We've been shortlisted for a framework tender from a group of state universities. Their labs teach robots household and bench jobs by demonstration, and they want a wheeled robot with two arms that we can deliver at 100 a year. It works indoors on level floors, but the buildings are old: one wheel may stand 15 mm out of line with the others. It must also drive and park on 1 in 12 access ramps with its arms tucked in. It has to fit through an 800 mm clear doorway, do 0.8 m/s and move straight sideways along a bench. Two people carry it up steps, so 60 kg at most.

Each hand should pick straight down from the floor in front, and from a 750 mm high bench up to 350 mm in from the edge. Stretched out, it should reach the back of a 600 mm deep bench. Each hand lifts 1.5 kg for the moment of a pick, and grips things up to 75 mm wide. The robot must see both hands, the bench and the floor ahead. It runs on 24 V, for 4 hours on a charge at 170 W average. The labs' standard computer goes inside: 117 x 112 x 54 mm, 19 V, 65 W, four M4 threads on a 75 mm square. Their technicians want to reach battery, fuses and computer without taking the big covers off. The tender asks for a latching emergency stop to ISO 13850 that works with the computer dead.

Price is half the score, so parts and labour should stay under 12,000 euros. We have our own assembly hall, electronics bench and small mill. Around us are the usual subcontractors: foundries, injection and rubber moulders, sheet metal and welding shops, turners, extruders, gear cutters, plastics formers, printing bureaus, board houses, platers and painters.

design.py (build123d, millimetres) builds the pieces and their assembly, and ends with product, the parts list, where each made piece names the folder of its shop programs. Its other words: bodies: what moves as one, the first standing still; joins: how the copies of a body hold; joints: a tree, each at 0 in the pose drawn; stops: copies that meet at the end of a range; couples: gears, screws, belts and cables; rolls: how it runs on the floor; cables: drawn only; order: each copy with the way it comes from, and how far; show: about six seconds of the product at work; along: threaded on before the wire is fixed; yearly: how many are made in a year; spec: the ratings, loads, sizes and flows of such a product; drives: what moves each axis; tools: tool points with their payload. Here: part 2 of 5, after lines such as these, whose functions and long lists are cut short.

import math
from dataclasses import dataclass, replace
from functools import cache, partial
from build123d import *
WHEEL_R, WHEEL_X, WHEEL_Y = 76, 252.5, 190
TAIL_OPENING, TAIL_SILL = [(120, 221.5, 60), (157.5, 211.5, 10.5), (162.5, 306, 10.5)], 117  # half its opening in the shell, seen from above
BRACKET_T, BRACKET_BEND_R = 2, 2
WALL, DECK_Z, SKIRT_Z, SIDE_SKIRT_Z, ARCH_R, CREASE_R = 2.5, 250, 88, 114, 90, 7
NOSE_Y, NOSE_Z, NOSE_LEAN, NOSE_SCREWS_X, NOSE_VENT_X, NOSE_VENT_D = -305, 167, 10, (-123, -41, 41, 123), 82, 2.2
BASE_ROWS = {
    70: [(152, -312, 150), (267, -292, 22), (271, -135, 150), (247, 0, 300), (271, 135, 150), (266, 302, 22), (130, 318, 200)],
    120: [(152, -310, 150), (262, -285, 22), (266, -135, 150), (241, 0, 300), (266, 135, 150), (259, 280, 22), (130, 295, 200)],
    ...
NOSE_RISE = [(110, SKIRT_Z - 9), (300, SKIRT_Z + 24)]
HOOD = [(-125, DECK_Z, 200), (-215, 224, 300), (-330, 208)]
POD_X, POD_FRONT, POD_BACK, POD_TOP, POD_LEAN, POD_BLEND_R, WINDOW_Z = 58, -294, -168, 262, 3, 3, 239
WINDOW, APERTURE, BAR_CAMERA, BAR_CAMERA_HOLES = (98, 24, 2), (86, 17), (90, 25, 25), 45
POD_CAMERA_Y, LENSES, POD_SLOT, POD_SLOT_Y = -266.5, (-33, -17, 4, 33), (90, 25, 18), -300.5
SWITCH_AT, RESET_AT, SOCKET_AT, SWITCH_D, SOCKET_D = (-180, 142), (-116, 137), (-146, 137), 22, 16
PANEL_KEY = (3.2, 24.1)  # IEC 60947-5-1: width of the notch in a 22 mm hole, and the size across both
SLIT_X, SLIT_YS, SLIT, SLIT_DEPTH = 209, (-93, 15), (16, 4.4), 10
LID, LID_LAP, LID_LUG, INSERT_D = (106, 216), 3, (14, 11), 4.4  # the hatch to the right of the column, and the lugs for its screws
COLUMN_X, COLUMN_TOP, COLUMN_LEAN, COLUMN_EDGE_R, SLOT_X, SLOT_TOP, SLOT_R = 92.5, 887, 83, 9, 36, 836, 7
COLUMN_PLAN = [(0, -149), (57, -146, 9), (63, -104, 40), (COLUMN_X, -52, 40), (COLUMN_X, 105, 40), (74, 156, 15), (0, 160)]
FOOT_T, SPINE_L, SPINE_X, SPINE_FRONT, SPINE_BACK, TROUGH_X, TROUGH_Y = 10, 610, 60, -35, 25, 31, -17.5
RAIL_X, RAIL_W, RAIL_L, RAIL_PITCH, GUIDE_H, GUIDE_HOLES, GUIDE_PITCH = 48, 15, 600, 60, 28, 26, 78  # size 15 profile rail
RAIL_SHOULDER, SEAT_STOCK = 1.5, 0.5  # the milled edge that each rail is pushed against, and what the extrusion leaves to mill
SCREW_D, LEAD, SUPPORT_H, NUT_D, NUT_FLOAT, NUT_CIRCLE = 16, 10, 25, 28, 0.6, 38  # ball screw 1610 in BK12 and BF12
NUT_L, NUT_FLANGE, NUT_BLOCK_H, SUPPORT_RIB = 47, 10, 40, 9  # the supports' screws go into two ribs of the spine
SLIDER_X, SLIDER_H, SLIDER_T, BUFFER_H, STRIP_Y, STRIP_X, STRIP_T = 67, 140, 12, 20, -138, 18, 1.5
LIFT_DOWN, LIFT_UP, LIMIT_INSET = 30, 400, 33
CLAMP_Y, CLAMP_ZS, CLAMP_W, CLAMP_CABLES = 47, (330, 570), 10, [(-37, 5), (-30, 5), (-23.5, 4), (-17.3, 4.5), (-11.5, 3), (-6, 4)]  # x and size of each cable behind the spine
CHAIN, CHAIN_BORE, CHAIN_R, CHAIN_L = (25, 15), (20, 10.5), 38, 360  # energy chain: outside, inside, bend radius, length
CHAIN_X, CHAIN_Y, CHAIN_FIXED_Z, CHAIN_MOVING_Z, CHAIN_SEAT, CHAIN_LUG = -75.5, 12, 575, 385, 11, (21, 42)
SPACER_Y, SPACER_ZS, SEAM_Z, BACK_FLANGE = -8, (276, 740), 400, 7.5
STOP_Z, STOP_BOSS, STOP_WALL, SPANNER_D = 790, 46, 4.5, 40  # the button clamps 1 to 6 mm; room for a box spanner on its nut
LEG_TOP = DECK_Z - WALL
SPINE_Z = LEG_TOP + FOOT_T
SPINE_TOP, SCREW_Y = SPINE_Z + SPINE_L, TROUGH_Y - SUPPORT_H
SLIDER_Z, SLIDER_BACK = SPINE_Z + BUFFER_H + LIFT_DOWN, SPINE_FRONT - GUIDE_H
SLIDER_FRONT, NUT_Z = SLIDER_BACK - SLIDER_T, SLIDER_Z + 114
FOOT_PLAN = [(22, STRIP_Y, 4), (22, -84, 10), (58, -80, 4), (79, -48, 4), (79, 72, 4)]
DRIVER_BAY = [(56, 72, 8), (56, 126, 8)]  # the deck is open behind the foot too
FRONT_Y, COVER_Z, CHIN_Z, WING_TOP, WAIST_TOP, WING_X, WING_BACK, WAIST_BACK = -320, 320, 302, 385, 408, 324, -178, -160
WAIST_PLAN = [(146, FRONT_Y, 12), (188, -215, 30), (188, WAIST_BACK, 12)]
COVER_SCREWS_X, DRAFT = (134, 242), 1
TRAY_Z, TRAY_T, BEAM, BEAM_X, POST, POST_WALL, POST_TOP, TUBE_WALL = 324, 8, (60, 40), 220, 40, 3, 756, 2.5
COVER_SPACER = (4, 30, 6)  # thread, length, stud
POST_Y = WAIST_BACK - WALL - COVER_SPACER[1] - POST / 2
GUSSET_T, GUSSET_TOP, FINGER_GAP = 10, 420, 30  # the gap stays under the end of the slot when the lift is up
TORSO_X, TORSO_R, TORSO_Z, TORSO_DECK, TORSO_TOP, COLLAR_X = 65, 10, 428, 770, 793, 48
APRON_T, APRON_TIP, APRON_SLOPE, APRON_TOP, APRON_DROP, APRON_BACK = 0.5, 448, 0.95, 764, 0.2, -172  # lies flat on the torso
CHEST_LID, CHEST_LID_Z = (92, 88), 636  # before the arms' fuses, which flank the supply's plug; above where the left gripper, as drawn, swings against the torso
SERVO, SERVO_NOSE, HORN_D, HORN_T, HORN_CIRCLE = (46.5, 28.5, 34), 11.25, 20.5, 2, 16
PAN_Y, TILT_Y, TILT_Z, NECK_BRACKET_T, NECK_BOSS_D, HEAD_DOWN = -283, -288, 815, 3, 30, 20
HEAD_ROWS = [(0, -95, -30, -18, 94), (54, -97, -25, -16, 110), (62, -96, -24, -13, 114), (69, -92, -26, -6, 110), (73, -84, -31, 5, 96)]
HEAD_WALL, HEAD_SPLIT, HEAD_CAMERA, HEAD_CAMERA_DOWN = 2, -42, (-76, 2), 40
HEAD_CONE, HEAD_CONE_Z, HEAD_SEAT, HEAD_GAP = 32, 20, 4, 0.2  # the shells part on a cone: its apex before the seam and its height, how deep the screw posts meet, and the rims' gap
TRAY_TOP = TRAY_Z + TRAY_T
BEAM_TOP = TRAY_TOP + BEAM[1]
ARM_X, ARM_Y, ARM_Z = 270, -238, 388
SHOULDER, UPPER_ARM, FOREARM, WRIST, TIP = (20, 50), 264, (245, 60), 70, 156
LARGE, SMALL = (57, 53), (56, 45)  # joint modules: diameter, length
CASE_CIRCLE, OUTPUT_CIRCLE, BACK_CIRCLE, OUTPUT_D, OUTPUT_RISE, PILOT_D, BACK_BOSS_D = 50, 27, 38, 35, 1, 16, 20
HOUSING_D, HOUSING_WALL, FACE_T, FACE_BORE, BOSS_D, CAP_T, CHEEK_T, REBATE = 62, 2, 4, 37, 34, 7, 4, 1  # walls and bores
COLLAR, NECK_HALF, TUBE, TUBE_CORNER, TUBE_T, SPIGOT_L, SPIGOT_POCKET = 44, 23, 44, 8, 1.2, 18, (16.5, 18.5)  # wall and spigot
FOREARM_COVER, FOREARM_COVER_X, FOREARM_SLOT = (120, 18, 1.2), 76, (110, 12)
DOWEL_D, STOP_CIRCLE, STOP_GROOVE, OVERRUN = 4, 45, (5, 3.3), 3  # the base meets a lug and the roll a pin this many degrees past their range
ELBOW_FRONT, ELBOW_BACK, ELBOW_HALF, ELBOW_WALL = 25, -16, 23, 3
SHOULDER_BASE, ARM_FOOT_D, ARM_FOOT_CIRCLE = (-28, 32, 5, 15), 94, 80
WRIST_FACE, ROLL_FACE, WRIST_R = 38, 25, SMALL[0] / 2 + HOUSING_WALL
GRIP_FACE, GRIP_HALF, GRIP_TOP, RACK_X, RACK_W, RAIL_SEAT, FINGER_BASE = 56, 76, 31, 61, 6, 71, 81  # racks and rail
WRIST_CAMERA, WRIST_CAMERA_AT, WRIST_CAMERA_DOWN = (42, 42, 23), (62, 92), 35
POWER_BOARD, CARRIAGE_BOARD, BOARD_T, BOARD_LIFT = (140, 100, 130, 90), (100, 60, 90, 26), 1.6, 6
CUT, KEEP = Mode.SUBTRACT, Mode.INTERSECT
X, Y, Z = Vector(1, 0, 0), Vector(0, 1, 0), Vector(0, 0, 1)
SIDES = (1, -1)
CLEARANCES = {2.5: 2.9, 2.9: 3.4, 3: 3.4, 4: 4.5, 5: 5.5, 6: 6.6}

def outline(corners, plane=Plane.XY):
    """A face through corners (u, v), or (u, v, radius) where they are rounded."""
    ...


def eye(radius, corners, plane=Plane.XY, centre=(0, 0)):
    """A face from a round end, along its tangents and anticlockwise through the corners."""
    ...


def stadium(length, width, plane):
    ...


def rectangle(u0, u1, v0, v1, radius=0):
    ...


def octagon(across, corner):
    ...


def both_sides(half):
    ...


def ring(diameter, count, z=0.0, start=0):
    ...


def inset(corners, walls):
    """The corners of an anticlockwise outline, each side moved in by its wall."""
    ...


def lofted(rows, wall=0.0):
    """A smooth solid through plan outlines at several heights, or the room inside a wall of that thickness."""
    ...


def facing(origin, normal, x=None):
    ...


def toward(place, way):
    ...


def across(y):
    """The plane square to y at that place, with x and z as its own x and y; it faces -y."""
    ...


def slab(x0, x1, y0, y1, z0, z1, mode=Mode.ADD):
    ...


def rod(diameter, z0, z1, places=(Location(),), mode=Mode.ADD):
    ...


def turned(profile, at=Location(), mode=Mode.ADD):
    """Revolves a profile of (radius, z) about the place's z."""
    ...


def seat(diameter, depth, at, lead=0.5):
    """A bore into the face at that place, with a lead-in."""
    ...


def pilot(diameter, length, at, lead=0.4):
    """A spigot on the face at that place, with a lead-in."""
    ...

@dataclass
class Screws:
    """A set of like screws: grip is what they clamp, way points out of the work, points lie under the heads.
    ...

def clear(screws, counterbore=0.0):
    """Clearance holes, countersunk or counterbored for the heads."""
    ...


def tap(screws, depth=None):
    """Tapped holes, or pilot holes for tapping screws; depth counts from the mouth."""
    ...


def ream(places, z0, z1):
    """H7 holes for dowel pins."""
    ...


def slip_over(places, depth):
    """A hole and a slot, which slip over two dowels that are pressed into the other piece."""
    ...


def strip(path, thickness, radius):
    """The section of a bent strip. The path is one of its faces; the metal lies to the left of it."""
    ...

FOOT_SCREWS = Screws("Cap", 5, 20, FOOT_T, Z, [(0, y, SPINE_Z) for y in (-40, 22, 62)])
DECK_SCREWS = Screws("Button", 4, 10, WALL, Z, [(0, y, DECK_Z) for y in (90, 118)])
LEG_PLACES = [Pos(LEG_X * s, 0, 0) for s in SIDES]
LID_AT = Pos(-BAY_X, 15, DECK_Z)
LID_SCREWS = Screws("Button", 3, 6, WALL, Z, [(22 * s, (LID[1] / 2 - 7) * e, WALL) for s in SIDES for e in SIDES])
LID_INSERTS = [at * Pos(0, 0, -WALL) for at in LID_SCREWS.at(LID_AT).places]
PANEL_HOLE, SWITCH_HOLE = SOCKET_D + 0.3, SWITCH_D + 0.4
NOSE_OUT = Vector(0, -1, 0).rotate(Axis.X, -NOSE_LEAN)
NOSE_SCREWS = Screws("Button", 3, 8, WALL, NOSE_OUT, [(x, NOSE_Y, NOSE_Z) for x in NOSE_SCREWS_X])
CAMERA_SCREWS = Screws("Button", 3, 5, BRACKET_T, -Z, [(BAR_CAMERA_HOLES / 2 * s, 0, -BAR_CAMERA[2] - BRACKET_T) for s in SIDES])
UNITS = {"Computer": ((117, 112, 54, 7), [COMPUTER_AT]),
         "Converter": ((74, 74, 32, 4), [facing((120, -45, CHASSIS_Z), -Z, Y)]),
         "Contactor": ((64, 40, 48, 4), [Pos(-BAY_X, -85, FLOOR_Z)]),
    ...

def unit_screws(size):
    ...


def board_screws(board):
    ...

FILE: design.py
def make_bar_camera():
    """Its glass is z = 0."""
    with BuildPart() as part:
        extrude(stadium(*BAR_CAMERA[:2], Plane.XY), -BAR_CAMERA[2])
        rod(9, -0.6, 0, [Pos(x, 0) for x in LENSES], CUT)
        slab(32, 41, -2, 2, -BAR_CAMERA[2], 4 - BAR_CAMERA[2], CUT)
        tap(CAMERA_SCREWS)
    return part.part


def make_window():
    """A dark frame; the camera's own glass lies open behind it."""
    with BuildPart() as part:
        extrude(stadium(WINDOW[0] - 0.2, WINDOW[1] - 0.2, Plane.XY), -WINDOW[2])
        extrude(stadium(*APERTURE, Plane.XY), -WINDOW[2], mode=CUT)
    return part.part


@cache
def base_body(wall=0.0):
    """The base as one solid, or the room inside its wall, which runs on below the skirt."""
    low, foot = SKIRT_Z - 4 * wall, 190
    lean = (POD_TOP - foot) * math.tan(math.radians(POD_LEAN))
    with BuildPart() as pod:
        add(lofted({z: rectangle(-POD_X - out, POD_X + out, POD_FRONT - out, POD_BACK + out, 8) for z, out in ((foot, lean), (POD_TOP, 0))}, wall))
        slab(-100, 100, -400, 0, POD_TOP - wall, POD_TOP + 1, CUT)
        fillet(pod.edges().group_by(Axis.Z)[-1], 5.5 - wall)
    with BuildPart() as part:
        add(lofted({z: both_sides(half) for z, half in BASE_ROWS.items()}, wall))
        extrude(outline(inset([(-330, low), (330, low), (330, DECK_Z), *HOOD], [0, 0, wall, wall, wall, 0]), Plane.YZ), 300, both=True, mode=KEEP)
        deck = [e for face in part.faces() if face.normal_at().Z > 0.9 for e in face.edges()]
        fillet([e for e in deck if sum(e.is_same(other) for other in deck) == 1], CREASE_R - wall)
        add(pod.part)
        seam = [e for e in part.edges() if all(abs(v.X) < POD_X + 6 and v.Y < POD_BACK + 8 and foot - 5 < v.Z < DECK_Z - 7 for v in e.vertices())]
        fillet(seam, POD_BLEND_R + wall)
    return part.part


def hatch_opening(lid=LID, screws=LID_SCREWS):
    """With a lug for each screw."""
    with BuildSketch() as sketch:
        Rectangle(lid[0] - 2 * LID_LAP, lid[1] - 2 * LID_LAP)
        with Locations(*[(x, math.copysign(lid[1] / 2 - LID_LAP, y)) for x, y, _ in screws.points]):
            Rectangle(LID_LUG[0], 2 * LID_LUG[1], mode=CUT)
        fillet(sketch.vertices(), 3.5)
    return sketch.sketch


def keyed_hole(plane):
    """For a 22 mm switch, with the notch that keeps it from turning."""
    (width, over), d = PANEL_KEY, SWITCH_HOLE
    with BuildSketch(plane) as sketch:
        Circle(d / 2)
        SlotCenterPoint((0, -d / 4), (0, (d + width) / 2 - over), width)
    return sketch.sketch


def switch_opening():
    return keyed_hole(Plane((*SWITCH_AT, DECK_Z)))


def deck_openings():
    """For the column's foot, over the lift driver, under the fuse lid, and for the reset button and the charging socket."""
    with BuildSketch(Plane.XY.offset(DECK_Z)) as sketch:
        add(outline(inset(both_sides([*FOOT_PLAN, *DRIVER_BAY]), -4)))
        with Locations((LID_AT.position.X, LID_AT.position.Y)):
            add(hatch_opening())
        with Locations(RESET_AT, SOCKET_AT):
            Circle(PANEL_HOLE / 2)
    return sketch.sketch


def deck_slits():
    with BuildSketch(Plane.XY.offset(DECK_Z)) as sketch:
        with Locations(*[(SLIT_X * s, y) for s in SIDES for y in SLIT_YS]):
            SlotOverall(*SLIT)
    return sketch.sketch


def tail_opening():
    """For the battery's drawer; with that out, the computer passes through it."""
    return outline(both_sides(TAIL_OPENING), Plane.XY.offset(TAIL_SILL))


def pod_opening():
    """Behind the window's frame, as a slot cutter leaves it."""
    return stadium(*POD_SLOT[:2], Plane((0, POD_SLOT_Y, WINDOW_Z)))


def skirt_opening():
    """Wheel arches and the raised edge between them, seen from the side."""
    with BuildSketch(Plane.YZ) as sketch:
        with Locations((-WHEEL_Y, WHEEL_R), (WHEEL_Y, WHEEL_R)):
            Circle(ARCH_R)
        with Locations((0, WHEEL_R)):
            Rectangle(2 * WHEEL_Y, 2 * (SIDE_SKIRT_Z - WHEEL_R))
    return sketch.sketch


def nose_opening(side):
    """The skirt rises toward each front wheel."""
    return outline([(side * x, z) for x, z in (*NOSE_RISE, *[(x, SKIRT_Z - 30) for x, _ in NOSE_RISE[::-1]])], across(-320))


def make_base_shell():
    with BuildPart() as part:
        add(base_body())
        add(base_body(WALL), mode=CUT)
        extrude(deck_openings(), 9, both=True, mode=CUT)
        extrude(switch_opening(), 4, both=True, mode=CUT)
        extrude(deck_slits(), SLIT_DEPTH, both=True, mode=CUT)
        extrude(tail_opening(), DECK_Z - TAIL_SILL, mode=CUT)
        extrude(pod_opening(), POD_SLOT[2] / 2, both=True, mode=CUT)
        extrude(skirt_opening(), 300, both=True, mode=CUT)
        for s in SIDES:
            extrude(nose_opening(s), -60, mode=CUT)
        rod(INSERT_D, -4, 1, LID_INSERTS, CUT)
        rod(CLEARANCES[3], -4, 1, NOSE_SCREWS.places, CUT)
        rod(NOSE_VENT_D, -4, 1, [facing((NOSE_VENT_X * s, NOSE_Y, NOSE_Z), NOSE_OUT) for s in SIDES], CUT)
        rod(CLEARANCES[4], -4, 1, [p for at in LEG_PLACES for p in DECK_SCREWS.at(at).places], CUT)
    return part.part


# ---------------------------------------------------------------- column

SPINE_PORTS = [(53 * s, y) for s in SIDES for y in (SPACER_Y, 18)]
SPINE_DOWELS = [Pos(35 * s, -32, SPINE_Z) for s in SIDES]
SPINE_VOID = both_sides([*[(x, TROUGH_Y + wall) for x, wall in ((17, 3), (17, SUPPORT_RIB), (29, SUPPORT_RIB), (35, 2))], (35, -28), (56, -28), (56, -14), (47, -14), (47, -2), (56, -2), (56, 12), (47, 12), (47, 21)])
SPINE_FOOT_SCREWS = Screws("Cap", 6, 20, FOOT_T, -Z, [(x, y, LEG_TOP) for x, y in SPINE_PORTS])
SPINE_HEAD_SCREWS = Screws("Countersunk", 6, 20, FOOT_T, Z, [(x, y, SPINE_TOP + FOOT_T) for x, y in SPINE_PORTS])
RAIL_PLACES = [facing((RAIL_X * s, SPINE_FRONT, SPINE_Z + SPINE_L / 2), -Y, Z) for s in SIDES]
RAIL_SCREWS = Screws("Cap", 4, 16, 9.7, Z, [((k - 4.5) * RAIL_PITCH, 0, 9.7) for k in range(10)])
GUIDE_PLACES = [facing((RAIL_X * s, SPINE_FRONT, SLIDER_Z + SLIDER_H / 2 + e * GUIDE_PITCH / 2), -Y, Z) for s in SIDES for e in SIDES]
GUIDE_SCREWS = Screws("Cap", 4, 12, 7.5, Z, [(a * GUIDE_HOLES / 2, b * GUIDE_HOLES / 2, GUIDE_H + 7.5) for a in SIDES for b in SIDES])
FIXED_Z, FLOATING_Z = SPINE_Z + 64, SPINE_TOP - 11
# Height, length, bore and rows of foot holes: the BK12 has four on 46 x 13, the BF12 two
SUPPORTS = {"Fixed bearing unit": (FIXED_Z, 25, 12, (-6.5, 6.5)), "Floating bearing unit": (FLOATING_Z, 20, 10, (0,))}
SERVO_PILOT, SERVO_SCREWS = 50, Screws("Cap", 5, 16, 8, -Z, ring(70, 4, -8, 45))  # 60 mm servo flange
SERVO_AT, COUPLING_AT = Pos(0, SCREW_Y, LEG_TOP), Pos(0, SCREW_Y, SPINE_Z + 8)
COUPLING_SCREWS = Screws("Cap", 3, 10, 5, -Y, [(10.5, -4.5, z) for z in (5.5, 24.5)])
NUT_SCREWS = Screws("Cap", 5, 20, NUT_FLANGE, Z, [(x, SCREW_Y + y, NUT_Z + NUT_FLANGE) for x, y, _ in ring(NUT_CIRCLE, 4, 0, 45)])
NUT_BLOCK_SCREWS = Screws("Cap", 4, 14, 7.5, -Y, [(15 * s, SLIDER_BACK - 7.5, NUT_Z - z) for s in SIDES for z in (21, 33)])
GUSSET_SCREWS = Screws("Cap", 5, 20, 6.5, Y, [(0, SLIDER_FRONT + 6.5, z) for z in (342, 364, 388, 410)])
GUSSET_PLACES = [Pos(s * (POST + GUSSET_T) / 2, 0, 0) for s in SIDES]
BUFFER_PLACES = [facing((42 * s, SLIDER_BACK - SLIDER_T / 2, z), Z * way) for z, way in ((SPINE_Z, 1), (SPINE_TOP, -1)) for s in SIDES]
STRIP_SCREWS = Screws("Button", 3, 8, STRIP_T, -Y, [(10 * s, STRIP_Y - STRIP_T, z + FOOT_T / 2) for z in (LEG_TOP, SPINE_TOP) for s in SIDES])
LIMIT_PLACES = [facing((SPINE_X, -20.5, z), X, Z) for z in (SPINE_Z + LIMIT_INSET, SPINE_TOP - LIMIT_INSET)]  # they sense the guide blocks across a gap, 2 mm before the buffers
LIMIT_SCREWS = Screws("Cap", 3, 12, 8, Z, [(8 * s, 0, 8) for s in SIDES])
CLAMP_SCREWS = Screws("Cap", 3, 8, 4, Y, [(x, SPINE_BACK + 4, 0) for x in (-45, 2.5)])
CLAMP_PLACES = [Pos(0, 0, z) for z in CLAMP_ZS]
CHAIN_ENDS = {"base": Pos(CHAIN_X, CHAIN_Y + CHAIN_R, CHAIN_FIXED_Z), "lift": Pos(CHAIN_X, CHAIN_Y - CHAIN_R, CHAIN_MOVING_Z)}
CHAIN_SCREWS = Screws("Tapping", 2.9, 9.5, 3, Y, [(5 * s, 3 - CHAIN_SEAT, sum(CHAIN_LUG) / 2) for s in SIDES])
ANCHOR_SCREWS = Screws("Cap", 3, 10, 5, Y, [(-53, SPINE_BACK + 5, CHAIN_FIXED_Z + sum(CHAIN_LUG) / 2 + 4.5 * s) for s in SIDES])
CHAIN_ARM_SCREWS = Screws("Cap", 3, 10, 5, -X, [(-SLIDER_X - 5, SLIDER_BACK - SLIDER_T / 2, CHAIN_MOVING_Z + sum(CHAIN_LUG) / 2 + 4.5 * s) for s in SIDES])
BACK_BRACKETS = {"Seam bracket": (SEAM_Z, (0,)), "Stop bracket": (STOP_Z, (-14, 14))}  # height, and that of the screws about it
COVER_SPACERS = {s: [facing((SPINE_X * s, SPACER_Y, z), X * s) for z in SPACER_ZS] for s in SIDES}
COLUMN_SCREWS = {s: Screws("Button", 4, 10, WALL, X * s, [(COLUMN_X * s, SPACER_Y, z) for z in SPACER_ZS]) for s in SIDES}


def back_face(z, side=0, x=0):
    """A place on the back of the left or right cover, or on the ridge between them."""
    (x1, y1, _), (_, y0) = COLUMN_PLAN[-2:]
    lean, draft = COLUMN_LEAN / (COLUMN_TOP - DECK_Z), (y0 - y1) / x1
    return facing((x * side, y0 - draft * x - lean * (z - DECK_Z), z), (draft * side, 1, lean), (1, -draft * side, 0))


def seam_screws(side):
    return Screws("Tapping", 2.9, 9.5, WALL, toward(back_face(SEAM_Z, side), Z), [back_face(z, side, 30).position for z, _ in BACK_BRACKETS.values()])


def support_screws(piece):
    return Screws("Cap", 6, 40, 31, -Y, [(23 * s, SUPPORT_H - 31, row) for s in SIDES for row in SUPPORTS[piece][3]])


def bracket_screws(piece):
    z, rows = BACK_BRACKETS[piece]
    return Screws("Button", 4, 10, 5, Y, [(42 * s, SPINE_BACK + 5, z + row) for s in SIDES for row in rows])


def spine_outline(stock=0.0):
    """As milled, or with stock on the rails' seats, their shoulders and the floor of the trough."""
    edge, top = RAIL_X - RAIL_W / 2 + stock, SPINE_FRONT - RAIL_SHOULDER
    return both_sides([(TROUGH_X, TROUGH_Y - stock), (TROUGH_X, top), (edge, top), (edge, SPINE_FRONT - stock), (SPINE_X, SPINE_FRONT - stock), (SPINE_X, SPINE_BACK)])


def make_spine():
    with BuildPart() as part:
        extrude(outline(spine_outline(), Plane.XY.offset(SPINE_Z)), SPINE_L)
        extrude(outline(SPINE_VOID, Plane.XY.offset(SPINE_Z)), SPINE_L, mode=CUT)
        for screws in (SPINE_FOOT_SCREWS, SPINE_HEAD_SCREWS, ANCHOR_SCREWS):
            tap(screws)
        ream(SPINE_DOWELS, 0, 7)
        for at in RAIL_PLACES:
            tap(RAIL_SCREWS.at(at), 7)
        for piece, (z, *_) in SUPPORTS.items():
            tap(support_screws(piece).at(Pos(0, SCREW_Y, z)), SUPPORT_RIB)
        for screws in (*[LIMIT_SCREWS.at(at) for at in LIMIT_PLACES], *[CLAMP_SCREWS.at(at) for at in CLAMP_PLACES], *map(bracket_screws, BACK_BRACKETS)):
            tap(screws, 4)
        rod(4, -9, 0, COVER_SPACERS[1] + COVER_SPACERS[-1], CUT)
    return part.part


def back_bracket(piece, height, webs):
    """A strut from the spine to the seam of the covers, which are both screwed to it."""
    z = BACK_BRACKETS[piece][0]
    low, high = z - height / 2, z + height / 2
    with BuildPart() as flange:
        slab(-36, 36, SPINE_BACK, 200, low, high)
        split(bisect_by=Plane(back_face(z)).offset(-BACK_FLANGE))
    with BuildPart() as part:
        add(flange.part)
        slab(-49, 49, SPINE_BACK, SPINE_BACK + 5, low, high)
        for x in webs:
            slab(x - 2.5, x + 2.5, SPINE_BACK, 200, low, high)
        for s in SIDES:
            rod(9, -14, 0, [back_face(z, s, 30)])
            split(bisect_by=Plane(back_face(z, s)).offset(-WALL), keep=Keep.BOTTOM)
            rod(2.3, -12, 0, [back_face(z, s, 30)], CUT)
        clear(bracket_screws(piece))
    return part.part


def make_seam_bracket():
    return back_bracket("Seam bracket", 18, (0,))


def make_stop_bracket():
    """The stop button sits in a boss that comes through the covers, so that a blow on it goes straight to the spine. Its nut is tightened through the open back."""
    half, face, gap = STOP_BOSS / 2 - 0.5, back_face(STOP_Z), SPANNER_D / 2 + 1
    with BuildPart() as part:
        add(back_bracket("Stop bracket", STOP_BOSS + 8, [(gap + 2.5) * s for s in SIDES]))
        extrude(outline(rectangle(-half, half, -half + 0.5, half - 0.5, 6), Plane(face)), -BACK_FLANGE)
        extrude(keyed_hole(Plane(face)), -BACK_FLANGE, mode=CUT)
        rod(SPANNER_D, -BACK_FLANGE - 1, -STOP_WALL, [face], CUT)
        slab(-gap, gap, SPINE_BACK, SPINE_BACK + 6, STOP_Z - STOP_BOSS, STOP_Z + 15, CUT)
    return part.part


def make_chain_end():
    """The energy chain's last link: its mouth is z = 0, and its tongue has a comb to which the cables are tied."""
    (width, height), (x, y) = CHAIN, [size / 2 for size in CHAIN_BORE]
    with BuildPart() as part:
        slab(-width / 2, width / 2, -height / 2, height / 2, 0, CHAIN_LUG[0] - 2)
        slab(-width / 2, width / 2, -CHAIN_SEAT, -height / 2, 10, CHAIN_LUG[0] - 2)
        slab(-x, x, -CHAIN_SEAT, 3 - CHAIN_SEAT, 10, CHAIN_LUG[1] + 5)
        slab(-x, x, -y, y, 0, CHAIN_LUG[0], CUT)
        for slot in (-5, 0, 5):
            slab(slot - 1, slot + 1, -CHAIN_SEAT, 0, CHAIN_LUG[1] - 2, CHAIN_LUG[1] + 5, CUT)
        clear(CHAIN_SCREWS)
    return part.part


def make_chain_anchor():
    end = CHAIN_ENDS["base"]
    with BuildPart() as part:
        extrude(outline(rectangle(CHAIN_X - 10, -47, SPINE_BACK, end.position.Y - CHAIN_SEAT, 2), Plane.XY.offset(CHAIN_FIXED_Z + CHAIN_LUG[0])), CHAIN_LUG[1] - CHAIN_LUG[0])
        clear(ANCHOR_SCREWS, 10)
        tap(CHAIN_SCREWS.at(end))
    return part.part


def make_chain_arm():
    end = CHAIN_ENDS["lift"]
    face, leg = end.position.Y - CHAIN_SEAT, -SLIDER_X - CHAIN_ARM_SCREWS.grip
    plan = [(-SLIDER_X, SLIDER_FRONT), (-SLIDER_X, face), (CHAIN_X - 10, face), (CHAIN_X - 10, face - 10, 2), (leg, face - 16, 6), (leg, SLIDER_FRONT, 1)]
    with BuildPart() as part:
        extrude(outline(plan, Plane.XY.offset(CHAIN_MOVING_Z + CHAIN_LUG[0])), CHAIN_LUG[1] - CHAIN_LUG[0])
        clear(CHAIN_ARM_SCREWS)
        tap(CHAIN_SCREWS.at(end))
    return part.part


def make_cable_clamp():
    """A comb on the spine's back; each cable is pressed into its seat through a narrower mouth."""
    foot, tip = SPINE_BACK + CLAMP_SCREWS.grip, CLAMP_Y + 5
    with BuildPart() as part:
        plan = [(-50, SPINE_BACK), (7.5, SPINE_BACK), (7.5, foot), (-2, foot), (-2, tip, 1), (-41.5, tip, 1), (-41.5, foot), (-50, foot)]
        extrude(outline(plan), CLAMP_W / 2, both=True)
        for x, d in CLAMP_CABLES:
            rod(d, -CLAMP_W, CLAMP_W, [Pos(x, CLAMP_Y)], CUT)
            slab(x - 0.35 * d, x + 0.35 * d, CLAMP_Y, tip, -CLAMP_W, CLAMP_W, CUT)
        clear(CLAMP_SCREWS)
    return part.part


def make_column_foot():
    with BuildPart() as part:
        extrude(outline(both_sides(FOOT_PLAN), Plane.XY.offset(LEG_TOP)), FOOT_T)
        seat(SERVO_PILOT, FOOT_T, SERVO_AT * Rot(180, 0, 0))
        extrude(outline(rectangle(-56, 56, 33, 62, 9), Plane.XY.offset(LEG_TOP)), FOOT_T, mode=CUT)
        for screws in (SPINE_FOOT_SCREWS, *[FOOT_SCREWS.at(at) for at in LEG_PLACES]):
            clear(screws)
        tap(SERVO_SCREWS.at(SERVO_AT), FOOT_T)
        tap(STRIP_SCREWS)
        rod(4, -FOOT_T, 0, BUFFER_PLACES[:2], CUT)
        slip_over(SPINE_DOWELS, -FOOT_T)
    return part.part


def make_column_head():
    with BuildPart() as part:
        extrude(outline(both_sides([*FOOT_PLAN[:2], (SPINE_X + 3, -78, 4), (SPINE_X + 3, SPINE_BACK + 3, 4)]), Plane.XY.offset(SPINE_TOP)), FOOT_T)
        extrude(outline(rectangle(-34, 34, -58, 14, 10), Plane.XY.offset(SPINE_TOP)), FOOT_T, mode=CUT)
        clear(SPINE_HEAD_SCREWS)
        tap(STRIP_SCREWS)
        rod(4, -FOOT_T, 0, BUFFER_PLACES[2:], CUT)
    return part.part


def make_slot_strip():
    with BuildPart() as part:
        extrude(outline(rectangle(-STRIP_X, STRIP_X, LEG_TOP, SPINE_TOP + FOOT_T, 2), across(STRIP_Y)), STRIP_T)
        clear(STRIP_SCREWS)
    return part.part


def rail_section(width, height, play=0.0):
    """A profile rail, waisted for its balls."""
    w, h = width / 2 + play, height + play
    return both_sides([(w, 0), (w, 0.35 * height), (w - 0.12 * width, 0.5 * height), (w - 0.12 * width, 0.65 * height), (w, 0.8 * height), (w, h)])


def make_rail(width, height, length, screws):
    """Along x, on z = 0."""
    with BuildPart() as part:
        extrude(outline(rail_section(width, height), Plane.YZ), length / 2, both=True)
        clear(screws, height)
    return part.part


def make_guide_block(width, height, size, under, screws):
    with BuildPart() as part:
        slab(-0.33 * size[0], 0.33 * size[0], -size[1] / 2, size[1] / 2, under, size[2])
        slab(-size[0] / 2, size[0] / 2, 0.4 - size[1] / 2, size[1] / 2 - 0.4, under, size[2] - 0.5)
        extrude(outline(rail_section(width, height, 0.04), Plane.YZ), size[0], both=True, mode=CUT)
        tap(screws)
    return part.part


def make_screw_support(piece):
    """Its middle lies on the screw's axis, its foot toward +y."""
    _, length, bore, _ = SUPPORTS[piece]
    with BuildPart() as part:
        extrude(outline(both_sides([(30, SUPPORT_H), (30, SUPPORT_H - 32.5), (17, SUPPORT_H - 32.5), (17, SUPPORT_H - 43)])), length / 2, both=True)
        rod(bore + 0.02, -length / 2, length / 2, mode=CUT)
        clear(support_screws(piece), 6)
    return part.part


def make_ball_screw():
    """With journals for BK12 and BF12."""
    r = SCREW_D / 2
    with BuildPart() as part:
        turned([(0, FIXED_Z - 40.5), (5, FIXED_Z - 40.5), (5, FIXED_Z - 25.5), (5.99, FIXED_Z - 25.5), (5.99, FIXED_Z + 12.5), (r, FIXED_Z + 12.5), (r, FLOATING_Z - 12), (4.99, FLOATING_Z - 12), (4.99, FLOATING_Z + 6), (0, FLOATING_Z + 6)])
    return part.part


def make_lock_nut():
    with BuildPart() as part:
        extrude(outline(octagon(19, 2)), 8)
        rod(11.98, 0, 8, mode=CUT)
    return part.part


def make_ball_nut():
    with BuildPart() as part:
        at = [Pos(0, SCREW_Y, NUT_Z)]
        rod(48, 0, NUT_FLANGE, at)
        slab(-24, 24, SCREW_Y - 20, SCREW_Y + 20, NUT_Z, NUT_Z + NUT_FLANGE, KEEP)
        rod(NUT_D - 0.03, -NUT_L, 0, at)
        rod(SCREW_D + 0.06, -NUT_L, NUT_FLANGE, at, CUT)
        clear(NUT_SCREWS)
    return part.part


def make_nut_block():
    """The nut floats in its bore: it finds the screw's axis at the bottom of the travel, and is tightened there from above."""
    with BuildPart() as part:
        extrude(outline(rectangle(-26, 26, SLIDER_BACK, SCREW_Y + 20, 2), Plane.XY.offset(NUT_Z)), -NUT_BLOCK_H)
        seat(NUT_D + NUT_FLOAT, NUT_BLOCK_H, Pos(0, SCREW_Y, NUT_Z))
        tap(NUT_SCREWS)
        tap(NUT_BLOCK_SCREWS)
    return part.part


def make_lift_motor():
    with BuildPart() as part:
        extrude(outline(rectangle(-30, 30, -30, 30, 4)), -8)
        extrude(outline(octagon(60, 18)), -122)
        for z in (-70, -100):
            turned(rectangle(29.4, 40, z, z + 1), mode=CUT)
        pilot(SERVO_PILOT - 0.02, 3, Location())
        slab(-12, 12, 29, 42, -60, -36)
        slab(-9, 9, 29, 40, -118, -104)
        rod(14.1, -30, 3, mode=CUT)
        clear(SERVO_SCREWS)
    return part.part


def make_lift_motor_shaft():
    with BuildPart() as part:
        rod(14, -30, 30)
    return part.part

def make_coupling():
    with BuildPart() as part:
        turned([(7, 0), (15, 0), (15, 11), (14, 11), (14, 19), (15, 19), (15, 30), (5, 30), (5, 13), (7, 13)])
        for z0, z1 in ((0, 11), (19, 30)):
            slab(0, 16, -0.5, 0.5, z0, z1, CUT)
        clear(COUPLING_SCREWS, 10)
        tap(COUPLING_SCREWS)
    return part.part


def make_buffer():
    with BuildPart() as part:
        turned([(0, -8), (2, -8), (2, 0), (6, 0), (5, BUFFER_H), (0, BUFFER_H)])
    return part.part


def make_limit_switch():
    with BuildPart() as part:
        slab(-13, 13, -7, 7, 0, 8)
        slab(-6, 6, 0, 17, 0, 5)
        clear(LIMIT_SCREWS)
    return part.part


def make_slider():
    with BuildPart() as part:
        extrude(outline(rectangle(-SLIDER_X, SLIDER_X, SLIDER_Z, SLIDER_Z + SLIDER_H, 3), across(SLIDER_BACK)), SLIDER_T)
        extrude(outline(rectangle(-14, 14, SLIDER_Z + 14, NUT_Z - NUT_BLOCK_H - 2, 8), across(SLIDER_BACK)), SLIDER_T, mode=CUT)
        tap(CHAIN_ARM_SCREWS)
        for screws in (NUT_BLOCK_SCREWS, *[GUIDE_SCREWS.at(at) for at in GUIDE_PLACES], *[GUSSET_SCREWS.at(at) for at in GUSSET_PLACES]):
            clear(screws, 6)
    return part.part


@cache
def column_body(wall=0.0):
    """The left half of the column as one solid, running on past its middle and its foot; or the room inside it."""
    rows, roof = {}, math.tan(math.radians(2))
    for z in (DECK_Z - 30, COLUMN_TOP + 10):
        back = COLUMN_LEAN * (z - DECK_Z) / (COLUMN_TOP - DECK_Z)
        plan = [(x, y - back * (y > 0), *r) for x, y, *r in COLUMN_PLAN]
        ends = [(-20, a[1] + (a[1] - b[1]) * 20 / b[0]) for a, b in ((plan[0], plan[1]), (plan[-1], plan[-2]))]
        rows[z] = [ends[0], *plan[1:-1], ends[1]]
    with BuildPart() as part:
        add(lofted(rows, wall))
        extrude(outline([(-30, 0), (110, 0), (110, COLUMN_TOP - wall - 110 * roof), (-30, COLUMN_TOP - wall + 30 * roof)], across(0)), 300, both=True, mode=KEEP)
        fillet([e for e in part.faces().sort_by(Axis.Z)[-1].edges() if e.center().X > -10], COLUMN_EDGE_R - 0.5 - wall)
    return part.part


def slot_opening():
    return outline(rectangle(-SLOT_X, SLOT_X, DECK_Z - 30, SLOT_TOP, SLOT_R), across(-160))


def stop_opening():
    return outline(rectangle(-STOP_BOSS / 2, STOP_BOSS / 2, STOP_Z - STOP_BOSS / 2, STOP_Z + STOP_BOSS / 2), across(60))


def make_column_cover(side):
    with BuildPart() as part:
        add(column_body())
        slab(0.2, 110, -200, 200, DECK_Z + 0.5, 1000, KEEP)
        add(column_body(WALL), mode=CUT)
        extrude(slot_opening(), -30, mode=CUT)
        extrude(stop_opening(), -50, mode=CUT)
        if side < 0:
            mirror(about=Plane.YZ, mode=Mode.REPLACE)
        rod(CLEARANCES[3], -4, 1, seam_screws(side).places, CUT)
        clear(COLUMN_SCREWS[side])
    return part.part


# ---------------------------------------------------------------- carriage and torso

TRAY_SCREWS = Screws("Cap", 5, 20, TRAY_T, -Z, [(0, y, TRAY_Z) for y in (-288, -196, -174)])
BEAM_SCREWS = Screws("Cap", 5, 10, TUBE_WALL, Z, [(x * s, ARM_Y + 14 * e, TRAY_TOP + TUBE_WALL) for s in SIDES for x in (72, 208) for e in SIDES])
POST_BOLTS = Screws("Cap", 5, 70, POST + 2 * GUSSET_T, X, [(POST / 2 + GUSSET_T, POST_Y + y, z) for y, z in ((-9, 384), (9, 409))])
ARM_PLACES = {"left": Location((ARM_X, ARM_Y, ARM_Z), (0, 0, -90)), "right": Location((-ARM_X, ARM_Y, ARM_Z), (0, 0, -90))}
ARM_FOOT_SCREWS = Screws("Cap", 5, 14, 6, Z, ring(ARM_FOOT_CIRCLE, 4, TRAY_TOP + 6 - ARM_Z, 45))
ARM_FOOT_DOWELS = [Rot(0, 0, turn) * Pos(ARM_FOOT_CIRCLE / 2, 0, TRAY_TOP - ARM_Z) for turn in (0, 160)]
CARRIAGE_BOARD_AT = facing((0, POST_Y - POST / 2, 620), -Y, Z)
WING_PLAN = [(WING_X, FRONT_Y, 65), (WING_X, WING_BACK, 40)]
ARM_LEAD_AT, ARM_LEAD_D = (ARM_X - 42, ARM_Y + 40), 20
TORSO_PLAN = both_sides([(TORSO_X, FRONT_Y, TORSO_R), (TORSO_X, WAIST_BACK, TORSO_R)])
BRACKET_TOP = TORSO_DECK - WALL
NECK_PATH = [(PAN_Y - 20, BRACKET_TOP - NECK_BRACKET_T), (POST_Y - POST / 2 - NECK_BRACKET_T, BRACKET_TOP - NECK_BRACKET_T), (POST_Y - POST / 2 - NECK_BRACKET_T, POST_TOP - 70)]
NECK_BRACKET_X = 30
NECK_BRACKET_SCREWS = Screws("Button", 4, 8, NECK_BRACKET_T, -Y, [(10 * s, NECK_PATH[1][0], POST_TOP - z) for s in SIDES for z in (40, 60)])
TORSO_SCREWS = Screws("Button", 3, 6, WALL, Z, [(22 * s, PAN_Y + y, TORSO_DECK) for s in SIDES for y in (-12, 34)])


TORSO_SPACERS = [facing((10 * s, POST_Y + POST / 2, z), Y) for s in SIDES for z in (500, 700)]  # above the column when the lift is up
TORSO_BACK_SCREWS = Screws("Button", 4, 10, WALL, Y, [(at.position.X, WAIST_BACK, at.position.Z) for at in TORSO_SPACERS])
TORSO_SEAM = Plane((0, FRONT_Y, APRON_TOP - 4), z_dir=(0, APRON_DROP, 1))
CHEST_LID_AT = facing((0, FRONT_Y, CHEST_LID_Z), -Y, X)
CHEST_LID_SCREWS = replace(LID_SCREWS, points=[(22 * s, (CHEST_LID[1] / 2 - 7) * e, WALL) for s in SIDES for e in SIDES])
CHEST_LID_INSERTS = [at * Pos(0, 0, -WALL) for at in CHEST_LID_SCREWS.at(CHEST_LID_AT).places]


def spread(z):
    """How far the carriage's cover stands outside its plan at that height, by its draft."""
    return (TORSO_Z - z) * math.tan(math.radians(DRAFT))


def cover_screws(way, spots):
    """Into the edge of the carriage plate."""
    return Screws("Button", 3, 8, WALL + 0.1, way, [(x * s, y + way.Y * (spread(TRAY_TOP) + 0.1), TRAY_Z + TRAY_T / 2) for x, y in spots for s in SIDES])


COVER_SCREWS = [cover_screws(-Y, [(x, FRONT_Y) for x in COVER_SCREWS_X]), cover_screws(Y, zip(COVER_SCREWS_X, (WAIST_BACK, WING_BACK)))]


def make_gusset():
    near, far, top = ARM_Y - BEAM[0] / 2 - 0.5, ARM_Y + BEAM[0] / 2 + 0.5, BEAM_TOP + 3
    dip = SLOT_TOP - LIFT_UP - FINGER_GAP
    crest = [(-104, GUSSET_TOP, 10), (-126, dip, 10), (-168, dip, 10), (-190, GUSSET_TOP, 10)]
    with BuildPart() as part:
        extrude(outline([(-300, TRAY_TOP), (near - 3, TRAY_TOP), (near - 3, top, 6), (far + 3, top, 6), (far + 3, TRAY_TOP), (SLIDER_FRONT, TRAY_TOP), (SLIDER_FRONT, GUSSET_TOP), *crest, (-255, GUSSET_TOP, 10), (-300, 372, 10)], Plane.YZ), GUSSET_T / 2, both=True)
        extrude(outline(rectangle(-184, -100, 354, dip - 14, 12), Plane.YZ), GUSSET_T, both=True, mode=CUT)
        tap(GUSSET_SCREWS)
        tap(TRAY_SCREWS)
        clear(POST_BOLTS)
    return part.part


def make_carriage_plate():
    wall = WALL - spread(TRAY_TOP)
    front, back, end = FRONT_Y + wall, WING_BACK - wall, WING_X - wall - 0.5
    with BuildPart() as part:
        extrude(outline(both_sides([(end, front, 65), (end, back, 40), (180, back, 4), (170, WAIST_BACK - wall, 4)]), Plane.XY.offset(TRAY_Z)), TRAY_T)
        for s in SIDES:
            extrude(outline(rectangle(45 * s, 215 * s, front + 14, ARM_Y - BEAM[0] / 2 - 2, 10), Plane.XY.offset(TRAY_Z)), TRAY_T, mode=CUT)
            extrude(outline(rectangle(92 * s, 188 * s, ARM_Y - 22, ARM_Y + 22, 10), Plane.XY.offset(TRAY_Z)), TRAY_T, mode=CUT)
            extrude(outline(rectangle(92 * s, 158 * s, ARM_Y + BEAM[0] / 2 + 2, WAIST_BACK - wall - 14, 10), Plane.XY.offset(TRAY_Z)), TRAY_T, mode=CUT)
        for at in GUSSET_PLACES:
            clear(TRAY_SCREWS.at(at))
        for screws in (BEAM_SCREWS, *[ARM_FOOT_SCREWS.at(at) for at in ARM_PLACES.values()]):
            tap(screws, TRAY_T)
        for screws in COVER_SCREWS:
            tap(screws)
        ream([at * dowel for at in ARM_PLACES.values() for dowel in ARM_FOOT_DOWELS], -TRAY_T, 0)
        rod(LARGE[0] + 1, TRAY_Z, TRAY_TOP, [Pos(ARM_X * s, ARM_Y) for s in SIDES], CUT)  # the base joints' modules come out through these
    return part.part


def make_carriage_beam():
    section = rectangle(ARM_Y - BEAM[0] / 2, ARM_Y + BEAM[0] / 2, TRAY_TOP, BEAM_TOP)
    with BuildPart() as part:
        extrude(outline(section, Plane.YZ), BEAM_X, both=True)
        extrude(outline(inset(section, TUBE_WALL), Plane.YZ), BEAM_X, both=True, mode=CUT)
        clear(BEAM_SCREWS)
        rod(10, 20, BEAM[1], BEAM_SCREWS.places, CUT)
    return part.part


def make_torso_post():
    section = rectangle(-POST / 2, POST / 2, POST_Y - POST / 2, POST_Y + POST / 2)
    with BuildPart() as part:
        extrude(outline(section, Plane.XY.offset(BEAM_TOP)), POST_TOP - BEAM_TOP)
        extrude(outline(inset(section, POST_WALL), Plane.XY.offset(BEAM_TOP)), POST_TOP - BEAM_TOP, mode=CUT)
        clear(POST_BOLTS)
        for screws in (NECK_BRACKET_SCREWS, unit_screws(UNITS["USB hub"][0]).at(UNITS["USB hub"][1][0])):
            tap(screws, POST_WALL)
        rod(COVER_SPACER[0], -POST_WALL, 0, TORSO_SPACERS, CUT)
        rod(3, -POST_WALL, 0, [CARRIAGE_BOARD_AT * Pos(x, y) for x, y, _ in board_screws(CARRIAGE_BOARD).points], CUT)
    return part.part


@cache
def carriage_body(wall=0.0):
    """Wings and waist, with the coves in which the torso rises; or the room inside. Both run on past the cover's edges."""
    low, top = CHIN_Z - 5 - 2 * wall, TORSO_Z + 15 - wall
    plans = [outline(inset(both_sides(plan), wall - spread(low)), Plane.XY.offset(low)) for plan in (WING_PLAN, WAIST_PLAN)]
    with BuildPart() as wings:
        extrude(plans[0], WING_TOP - wall - low, taper=DRAFT)
        fillet(wings.edges().group_by(Axis.Z)[-1], 5 - wall)
    with BuildPart() as part:
        extrude(plans[1], top - low, taper=DRAFT)
        extrude(outline(inset(both_sides([(220, 0), (220, WAIST_TOP), (TORSO_X + spread(WAIST_TOP), WAIST_TOP, TORSO_Z - WAIST_TOP - 4), (TORSO_X + spread(500), 500)]), wall), across(0)), 400, mode=KEEP)
        fillet([e for e in part.edges() if abs(e.center().Z - WAIST_TOP + wall) < 0.1 and abs(e.center().X) > 100], TORSO_R - wall)
        add(wings.part)
    return part.part


def hem_opening():
    """What is cut from the cover's lower edge, seen from the front: all but the chin."""
    return outline(both_sides([(350, CHIN_Z - 30), (350, COVER_Z), (88, COVER_Z, 30), (48, CHIN_Z, 30)]), across(FRONT_Y - 10))


def waist_opening():
    return outline(rectangle(-SLOT_X, SLOT_X, CHIN_Z - 30, TORSO_Z + 30), across(WAIST_BACK + 10))


def arm_openings():
    with BuildSketch(Plane.XY.offset(WING_TOP)) as sketch:
        for x, y, d in ((ARM_X, ARM_Y, HOUSING_D + 1.5), (*ARM_LEAD_AT, ARM_LEAD_D)):
            with Locations((x, y), (-x, y)):
                Circle(d / 2)
    return sketch.sketch


def make_carriage_cover():
    with BuildPart() as part:
        add(carriage_body())
        add(carriage_body(WALL), mode=CUT)
        slab(-400, 400, -400, 0, CHIN_Z, TORSO_Z, KEEP)
        extrude(hem_opening(), -200, mode=CUT)
        slab(-100, 100, WAIST_BACK - 10, 0, 0, COVER_Z, CUT)
        extrude(waist_opening(), 15, mode=CUT)
        extrude(arm_openings(), -2 * WALL, mode=CUT)
        rod(CLEARANCES[3], -4, 1, [at for screws in COVER_SCREWS for at in screws.places], CUT)
    return part.part


def make_torso_shell():
    """One sheet, bent round; its ends meet behind, and are sprung apart to take it off the post."""
    with BuildPart() as body:
        extrude(outline(TORSO_PLAN, Plane.XY.offset(TORSO_Z + 0.3)), TORSO_TOP - TORSO_Z)
        slab(-0.5, 0.5, WAIST_BACK - 10, 0, 0, 900, CUT)
        split(bisect_by=TORSO_SEAM, keep=Keep.BOTTOM)
    with BuildPart() as part:
        add(Solid.thicken(Shell([f for f in body.faces() if abs(f.normal_at().Z) < 0.01 and f.area > 4000]), -WALL))
        clear(TORSO_BACK_SCREWS)
        extrude(CHEST_LID_AT * hatch_opening(CHEST_LID, CHEST_LID_SCREWS), 4, both=True, mode=CUT)
        rod(INSERT_D, -4, 1, CHEST_LID_INSERTS, CUT)
    return part.part


def make_torso_cap():
    """Two shoulders, with the deck for the neck between them, and a lip that enters the torso."""
    low = TORSO_DECK - 60
    with BuildPart() as room:
        extrude(outline(inset(TORSO_PLAN, WALL), Plane.XY.offset(low)), BRACKET_TOP - low)
        split(bisect_by=TORSO_SEAM.offset(3))
        extrude(outline(inset(TORSO_PLAN, 2 * WALL), Plane.XY.offset(low)), BRACKET_TOP - low)
        for s in SIDES:
            slab((COLLAR_X + WALL) * s, (TORSO_X - WALL) * s, FRONT_Y + 18, WAIST_BACK - TORSO_R, BRACKET_TOP, TORSO_TOP - 6)
    with BuildPart() as part:
        extrude(outline(TORSO_PLAN, Plane.XY.offset(low)), TORSO_TOP - low)
        extrude(outline([(FRONT_Y - 1, TORSO_DECK - 20), (FRONT_Y + 2, TORSO_TOP, 22), (WAIST_BACK + 1, TORSO_TOP - 3), (WAIST_BACK + 1, 900), (FRONT_Y - 1, 900)], Plane.YZ), 100, both=True, mode=CUT)
        extrude(outline(rectangle(-COLLAR_X, COLLAR_X, TORSO_DECK, 900, 6), across(0)), 400, mode=CUT)
        split(bisect_by=TORSO_SEAM.offset(0.6))
        extrude(outline(inset(TORSO_PLAN, WALL + 0.2), Plane.XY.offset(low)), 52)
        split(bisect_by=TORSO_SEAM.offset(-6))
        add(room.part, mode=CUT)
        rod(NECK_BOSS_D + 2, -WALL, 0, [Pos(0, PAN_Y, TORSO_DECK)], CUT)
        extrude(stadium(30, 14, Plane((0, POST_Y - 10, TORSO_DECK))), -WALL, mode=CUT)
        clear(TORSO_SCREWS)
    return part.part


def make_apron():
    with BuildPart() as half:
        extrude(outline(TORSO_PLAN, Plane.XY.offset(APRON_TIP - 10)), 340)
        slab(0, 100, -400, APRON_BACK, 0, 1000, KEEP)
        split(bisect_by=Plane((0, FRONT_Y, APRON_TIP), z_dir=(-APRON_SLOPE, -APRON_SLOPE, 1)))
        split(bisect_by=Plane((0, FRONT_Y, APRON_TOP), z_dir=(0, -APRON_DROP, -1)))
    with BuildPart() as part:
        add(Solid.thicken(Shell([f for f in half.faces() if abs((n := f.normal_at()).Z) < 0.01 and n.X - n.Y > 0.9]), APRON_T))
        mirror(about=Plane.YZ)
        x, y = [size / 2 + 1 for size in CHEST_LID]
        extrude(CHEST_LID_AT * outline(rectangle(-x, x, -y, y, 7)), 4, both=True, mode=CUT)
    return part.part


def make_chest_lid():
    """The arms' fuses are changed through the hatch that it covers; it lies on the torso, in a gap of the apron."""
    with BuildPart() as part:
        extrude(outline(rectangle(-CHEST_LID[0] / 2, CHEST_LID[0] / 2, -CHEST_LID[1] / 2, CHEST_LID[1] / 2, 6)), WALL)
        clear(CHEST_LID_SCREWS)
    return part.part


# ---------------------------------------------------------------- neck and head

# A servo has its horn's seat on z = 0 and its body toward +x.
PAN_AT = facing((0, PAN_Y, BRACKET_TOP - NECK_BRACKET_T), Z, Y)
TILT_AT = facing((SERVO[2] / 2, TILT_Y, TILT_Z), X, Y)
HEAD_AT = Pos(0, TILT_Y, TILT_Z)
SERVO_FACE_SCREWS = Screws("Countersunk", 2.5, 6, NECK_BRACKET_T, Z, [(x, 10.5 * s, NECK_BRACKET_T) for x in (13, 31) for s in SIDES])
SERVO_END_SCREWS = Screws("Cap", 2.5, 8, 4, X, [(SERVO[0] - SERVO_NOSE + 4, 4 * s, -SERVO[2] / 2 + 8 * e) for s in SIDES for e in SIDES])
HORN_SCREWS = Screws("Cap", 2.5, 8, 4, Z, ring(HORN_CIRCLE - 1, 4, HORN_T + 4, 45))
IDLER_SCREWS = HORN_SCREWS.at(Pos(0, 0, -SERVO[2]) * Rot(180, 0, 0))
HEAD_CAMERA_AT = Pos(0, *HEAD_CAMERA) * Rot(90 + HEAD_CAMERA_DOWN, 0, 0)
HEAD_WINDOW_AT = HEAD_CAMERA_AT * Pos(0, 0, WINDOW[2] + 2)
HEAD_SCREWS = Screws("Tapping", 2.9, 9.5, 3, Y, [(44 * s, HEAD_SPLIT - HEAD_SEAT + 3, 56) for s in SIDES])


def make_neck_bracket():
    with BuildPart() as part:
        extrude(outline(strip(NECK_PATH, NECK_BRACKET_T, NECK_BRACKET_T), Plane.YZ), NECK_BRACKET_X, both=True)
        rod(HORN_D + 2, 0, NECK_BRACKET_T, [PAN_AT], CUT)
        clear(NECK_BRACKET_SCREWS)
        clear(SERVO_FACE_SCREWS.at(PAN_AT))
        tap(TORSO_SCREWS, NECK_BRACKET_T)
    return part.part


def make_servo():
    with BuildPart() as part:
        extrude(outline(rectangle(-SERVO_NOSE, SERVO[0] - SERVO_NOSE, -SERVO[1] / 2, SERVO[1] / 2, 2)), -SERVO[2])
        rod(HORN_D + 0.2, -5, 0, mode=CUT)
        rod(HORN_D + 0.2, -SERVO[2], 5 - SERVO[2], mode=CUT)
        rod(8.1, -SERVO[2], 0, mode=CUT)
        tap(SERVO_FACE_SCREWS)
        tap(SERVO_END_SCREWS)
    return part.part


def make_servo_horn():
    """Horn, shaft and idler."""
    with BuildPart() as part:
        rod(HORN_D, -4.95, HORN_T)
        rod(8, -SERVO[2], 0)
        rod(HORN_D, -SERVO[2] - HORN_T, 4.95 - SERVO[2])
        tap(HORN_SCREWS)
        tap(IDLER_SCREWS)
    return part.part


def make_neck():
    horn, back, half = PAN_AT.position.Z + HORN_T, TILT_Y + SERVO[0] - SERVO_NOSE, SERVO[2] / 2
    with BuildPart() as part:
        extrude(outline(rectangle(-35, 35, PAN_Y - 28, back + 4, 12), Plane.XY.offset(TORSO_DECK + 3)), 22)
        fillet(part.edges().group_by(Axis.Z)[-1], 4)
        turned([(0, horn), (HORN_D / 2, horn), (HORN_D / 2, BRACKET_TOP + 0.6), (NECK_BOSS_D / 2, BRACKET_TOP + 0.6), (NECK_BOSS_D / 2, TORSO_DECK + 3), (0, TORSO_DECK + 3)], Pos(0, PAN_Y))
        extrude(outline(rectangle(TILT_Y + 16, back + 4, TORSO_DECK + 10, TILT_Z + SERVO[1] / 2 + 2.5, 3), Plane.YZ), half + 2.5, both=True)
        slab(-half - 0.3, half + 0.3, TILT_Y, back, TILT_Z - SERVO[1] / 2 - 0.3, TILT_Z + SERVO[1] / 2 + 0.3, CUT)
        slab(-4, 4, back - 1, back + 5, TILT_Z + 8, TILT_Z + 14, CUT)
        clear(HORN_SCREWS.at(PAN_AT), TILT_Z - horn)
        clear(SERVO_END_SCREWS.at(TILT_AT))
    return part.part


@cache
def head_body(wall=0.0):
    """A waisted drum with an ear at each end; its section is an egg, full in the chin."""
    egg = [(0, 0.36), (0.14, 0.11), (0.47, 0), (0.84, 0.12), (1, 0.45), (0.9, 0.8), (0.6, 1), (0.2, 0.78)]
    def section(row, side):
        x, front, back, bottom, top = row
        x, skin = (x - 2 * wall, wall) if row == HEAD_ROWS[-1] else (x - wall * (x > HEAD_ROWS[1][0]), wall * 1.15)
        points = [(x * side, front + skin + u * (back - front - 2 * skin), bottom + skin + v * (top - bottom - 2 * skin)) for u, v in egg]
        return Wire([Edge.make_spline(points, periodic=True, parameters=list(range(len(egg) + 1)))])

    lofts = [[section(HEAD_ROWS[abs(s)], s) for s in (-1, 0, 1)], *[[section(row, s) for row in HEAD_ROWS[1:]] for s in SIDES]]
    skins = [face for wires in lofts for face in Solid.make_loft(wires).faces() if face.geom_type != GeomType.PLANE]
    return Solid(Shell([*skins, *[Face(wires[-1]) for wires in lofts[1:]]])).fix()


@cache
def head_shell():
    with BuildPart() as inside:
        rod(9, -60, 30, HEAD_SCREWS.places)
        rod(10, 0, 60, [at * Pos(0, 0, -BRACKET_T) for at in CAMERA_SCREWS.at(HEAD_CAMERA_AT).places])
        extrude(stadium(WINDOW[0] + 4, WINDOW[1] + 4, Plane(HEAD_CAMERA_AT * Pos(0, 0, 0.5))), 30)
    with BuildPart() as part:
        add(head_body())
        add(head_body(HEAD_WALL) - inside.part, mode=CUT)
        extrude(stadium(*WINDOW[:2], Plane(HEAD_WINDOW_AT * Pos(0, 0, -WINDOW[2]))), 30, mode=CUT)
        extrude(stadium(WINDOW[0] - 6, WINDOW[1] - 6, Plane(HEAD_CAMERA_AT)), 5, mode=CUT)
        for s in SIDES:
            with BuildSketch(Plane.YZ.offset(HEAD_ROWS[-1][0] * s)):
                with Locations((-59, 48)):
                    Ellipse(15, 30)
            extrude(amount=1.5, both=True, mode=CUT)
        clear(HEAD_SCREWS, 40)
        tap(HEAD_SCREWS)
        clear(CAMERA_SCREWS.at(HEAD_CAMERA_AT), 60)
    return part.part


def head_parting(gap=0.0):
    """All behind the seam. The cone crosses the sloping wall steeply, so that both rims are blunt, and centres the shells; the camera's posts reach forward past it."""
    seam, apex = section(head_body(), across(HEAD_SPLIT), mode=Mode.PRIVATE), (0, HEAD_SPLIT - HEAD_CONE, HEAD_CONE_Z)
    with BuildPart() as part:
        loft([Pos(0, gap, 0) * scale(seam, 1 + (y - gap) / HEAD_CONE, about=apex, mode=Mode.PRIVATE) for y in (-HEAD_SEAT, HEAD_SEAT)], ruled=True)
        slab(-100, 100, HEAD_SPLIT + HEAD_SEAT, 50, -50, 150)
        rod(10.6, -1, 25, [at * Pos(0, 0, -BRACKET_T) for at in CAMERA_SCREWS.at(HEAD_CAMERA_AT).places])
    return part.part


def make_face_shell():
    with BuildPart() as part:
        add(head_shell())
        add(head_parting(), mode=CUT)
    return part.part


def make_head_back():
    inner = SERVO[2] / 2 + HORN_T
    with BuildPart() as yoke:
        for s in SIDES:
            extrude(eye(12, [(-36, 36), (-41, 2)], Plane.YZ.offset(inner * s)), 4 * s)
        add(head_body(HEAD_WALL / 2), mode=CUT)
    with BuildPart() as part:
        add(head_shell())
        add(head_parting(HEAD_GAP), mode=KEEP)
        add(yoke.part)
        rod(12, -20, 20, [facing((0, -32, 44), Y)], CUT)
        for screws in (HORN_SCREWS, IDLER_SCREWS):
            clear(screws.at(HEAD_AT.inverse() * TILT_AT))
    return part.part


# ---------------------------------------------------------------- arms

# A joint module has its front face on z = 0, its body below, and its sockets toward +x.
CASE_SCREWS = Screws("Countersunk", 3, 8, FACE_T, Z, ring(CASE_CIRCLE, 6, FACE_T, 30))
OUTPUT_SCREWS = Screws("Cap", 3, 8, 4.5, Z, ring(OUTPUT_CIRCLE, 6, OUTPUT_RISE + 4.5))
PINION_SCREWS = Screws("Cap", 3, 14, 10, Z, ring(OUTPUT_CIRCLE, 6, OUTPUT_RISE + 10))
OUTPUT_DOWEL = Rot(0, 0, 30) * Pos(OUTPUT_CIRCLE / 2, 0, OUTPUT_RISE)  # clocks the link and carries the torque
STOP_PIN = Pos(STOP_CIRCLE / 2, 0, 0)
SOCKET_Z, SOCKET_HOLE_D, LEAD_HOLE_X = -26, 22, COLLAR - 7.5
TUBE_SCREWS = [Screws("Button", 3, 5, TUBE_T, Y * s, [(SPIGOT_L / 2, TUBE / 2 * s, 0)]) for s in SIDES]
NECK_FACES = [Location(), Rot(180, 0, 0)]
NECK_SCREWS = Screws("Button", 3, 10, NECK_HALF - SPIGOT_POCKET[1], Z, [(LEAD_HOLE_X, (NECK_HALF + SPIGOT_POCKET[0]) / 2 * s, NECK_HALF) for s in SIDES])
FOREARM_COVERS = [facing((FOREARM_COVER_X, TUBE / 2 * s, 0), Y * s, X) for s in SIDES]
SHOULDER_AT, ELBOW_AT, PITCH_AT, YAW_AT = Pos(SHOULDER[0], 0, SHOULDER[1]), Pos(UPPER_ARM, 0, 0), Pos(FOREARM[0], 0, FOREARM[1]), Pos(WRIST, 0, 0)
ROLL_AT, FOREARM_AT = Pos(ROLL_FACE + OUTPUT_RISE, 0, 0), Pos(ELBOW_FRONT, 0, FOREARM[1])
YAW_MODULE = facing((0, 0, WRIST_FACE), -Z, -X)
ROLL_MODULE = facing((ROLL_FACE, 0, 0), X, -Z)
GRIP_MODULE = facing((GRIP_FACE, 0, 0), X, Y) * Rot(0, 0, -60)
TURNED_OVER = Rot(0, 180, 0)


def back_screws(module, grip=CAP_T, count=4):
    return Screws("Countersunk", 3, 12 if grip == CAP_T else 8, grip, -Z, ring(BACK_CIRCLE, count, -module[1] - grip, 45))


def half_width(module):
    return (FACE_T + module[1] + CAP_T) / 2


def module_place(module):
    """Where a module sits in its joint housing."""
    return facing((0, half_width(module) - FACE_T, 0), Y, X)


def cheek_screws(module, d, spots):
    outer = half_width(module) + 1 + CHEEK_T
    return {s: Screws("Button", d, 8, CHEEK_T - REBATE, Y * s, [(x, outer * s, z) for x, z in spots]) for s in SIDES}


def cheek_seat(module):
    return half_width(module) + 1 + REBATE


SHOULDER_SCREWS = cheek_screws(LARGE, 4, [(x, 10) for x in (-20, 2, 24)])
ELBOW_SCREWS = cheek_screws(LARGE, 4, [(x, FOREARM[1] + z) for x in (ELBOW_BACK + 9, ELBOW_FRONT - 8) for z in (-16, 16)])
WRIST_SCREWS = cheek_screws(SMALL, 3, [(33, 40), (33, 58), (44, 40)])
WRIST_LOW = WRIST_FACE - FACE_T
EAR_SCREWS = Screws("Cap", 3, 10, 6, -X, [(GRIP_FACE - 6, 35 * s, 14 * e) for s in SIDES for e in SIDES])
JAW_RAIL_AT = facing((RAIL_SEAT, 0, 0), X, Y)
JAW_RAIL_SCREWS = Screws("Cap", 3, 8, 3, Z, [(x, 0, 3) for x in (-60, -40, 40, 60)])
JAW_SCREWS = Screws("Cap", 3, 8, 5.2, Z, [(5 * s, 7.5 * e, FINGER_BASE - RAIL_SEAT + 5.2) for s in SIDES for e in SIDES])
RACK_SCREWS = Screws("Cap", 3, 20, 15, X, [(RACK_X + RACK_W + 15, y, 23.6) for y in (-7, 2)])
MOUNT_SCREWS = Screws("Cap", 3, 8, 4, -X, [(GRIP_FACE - 4, 8 * s, GRIP_TOP + 8) for s in SIDES])
WRIST_CAMERA_PLACE = Pos(WRIST_CAMERA_AT[0], 0, WRIST_CAMERA_AT[1]) * Rot(0, WRIST_CAMERA_DOWN, 0)
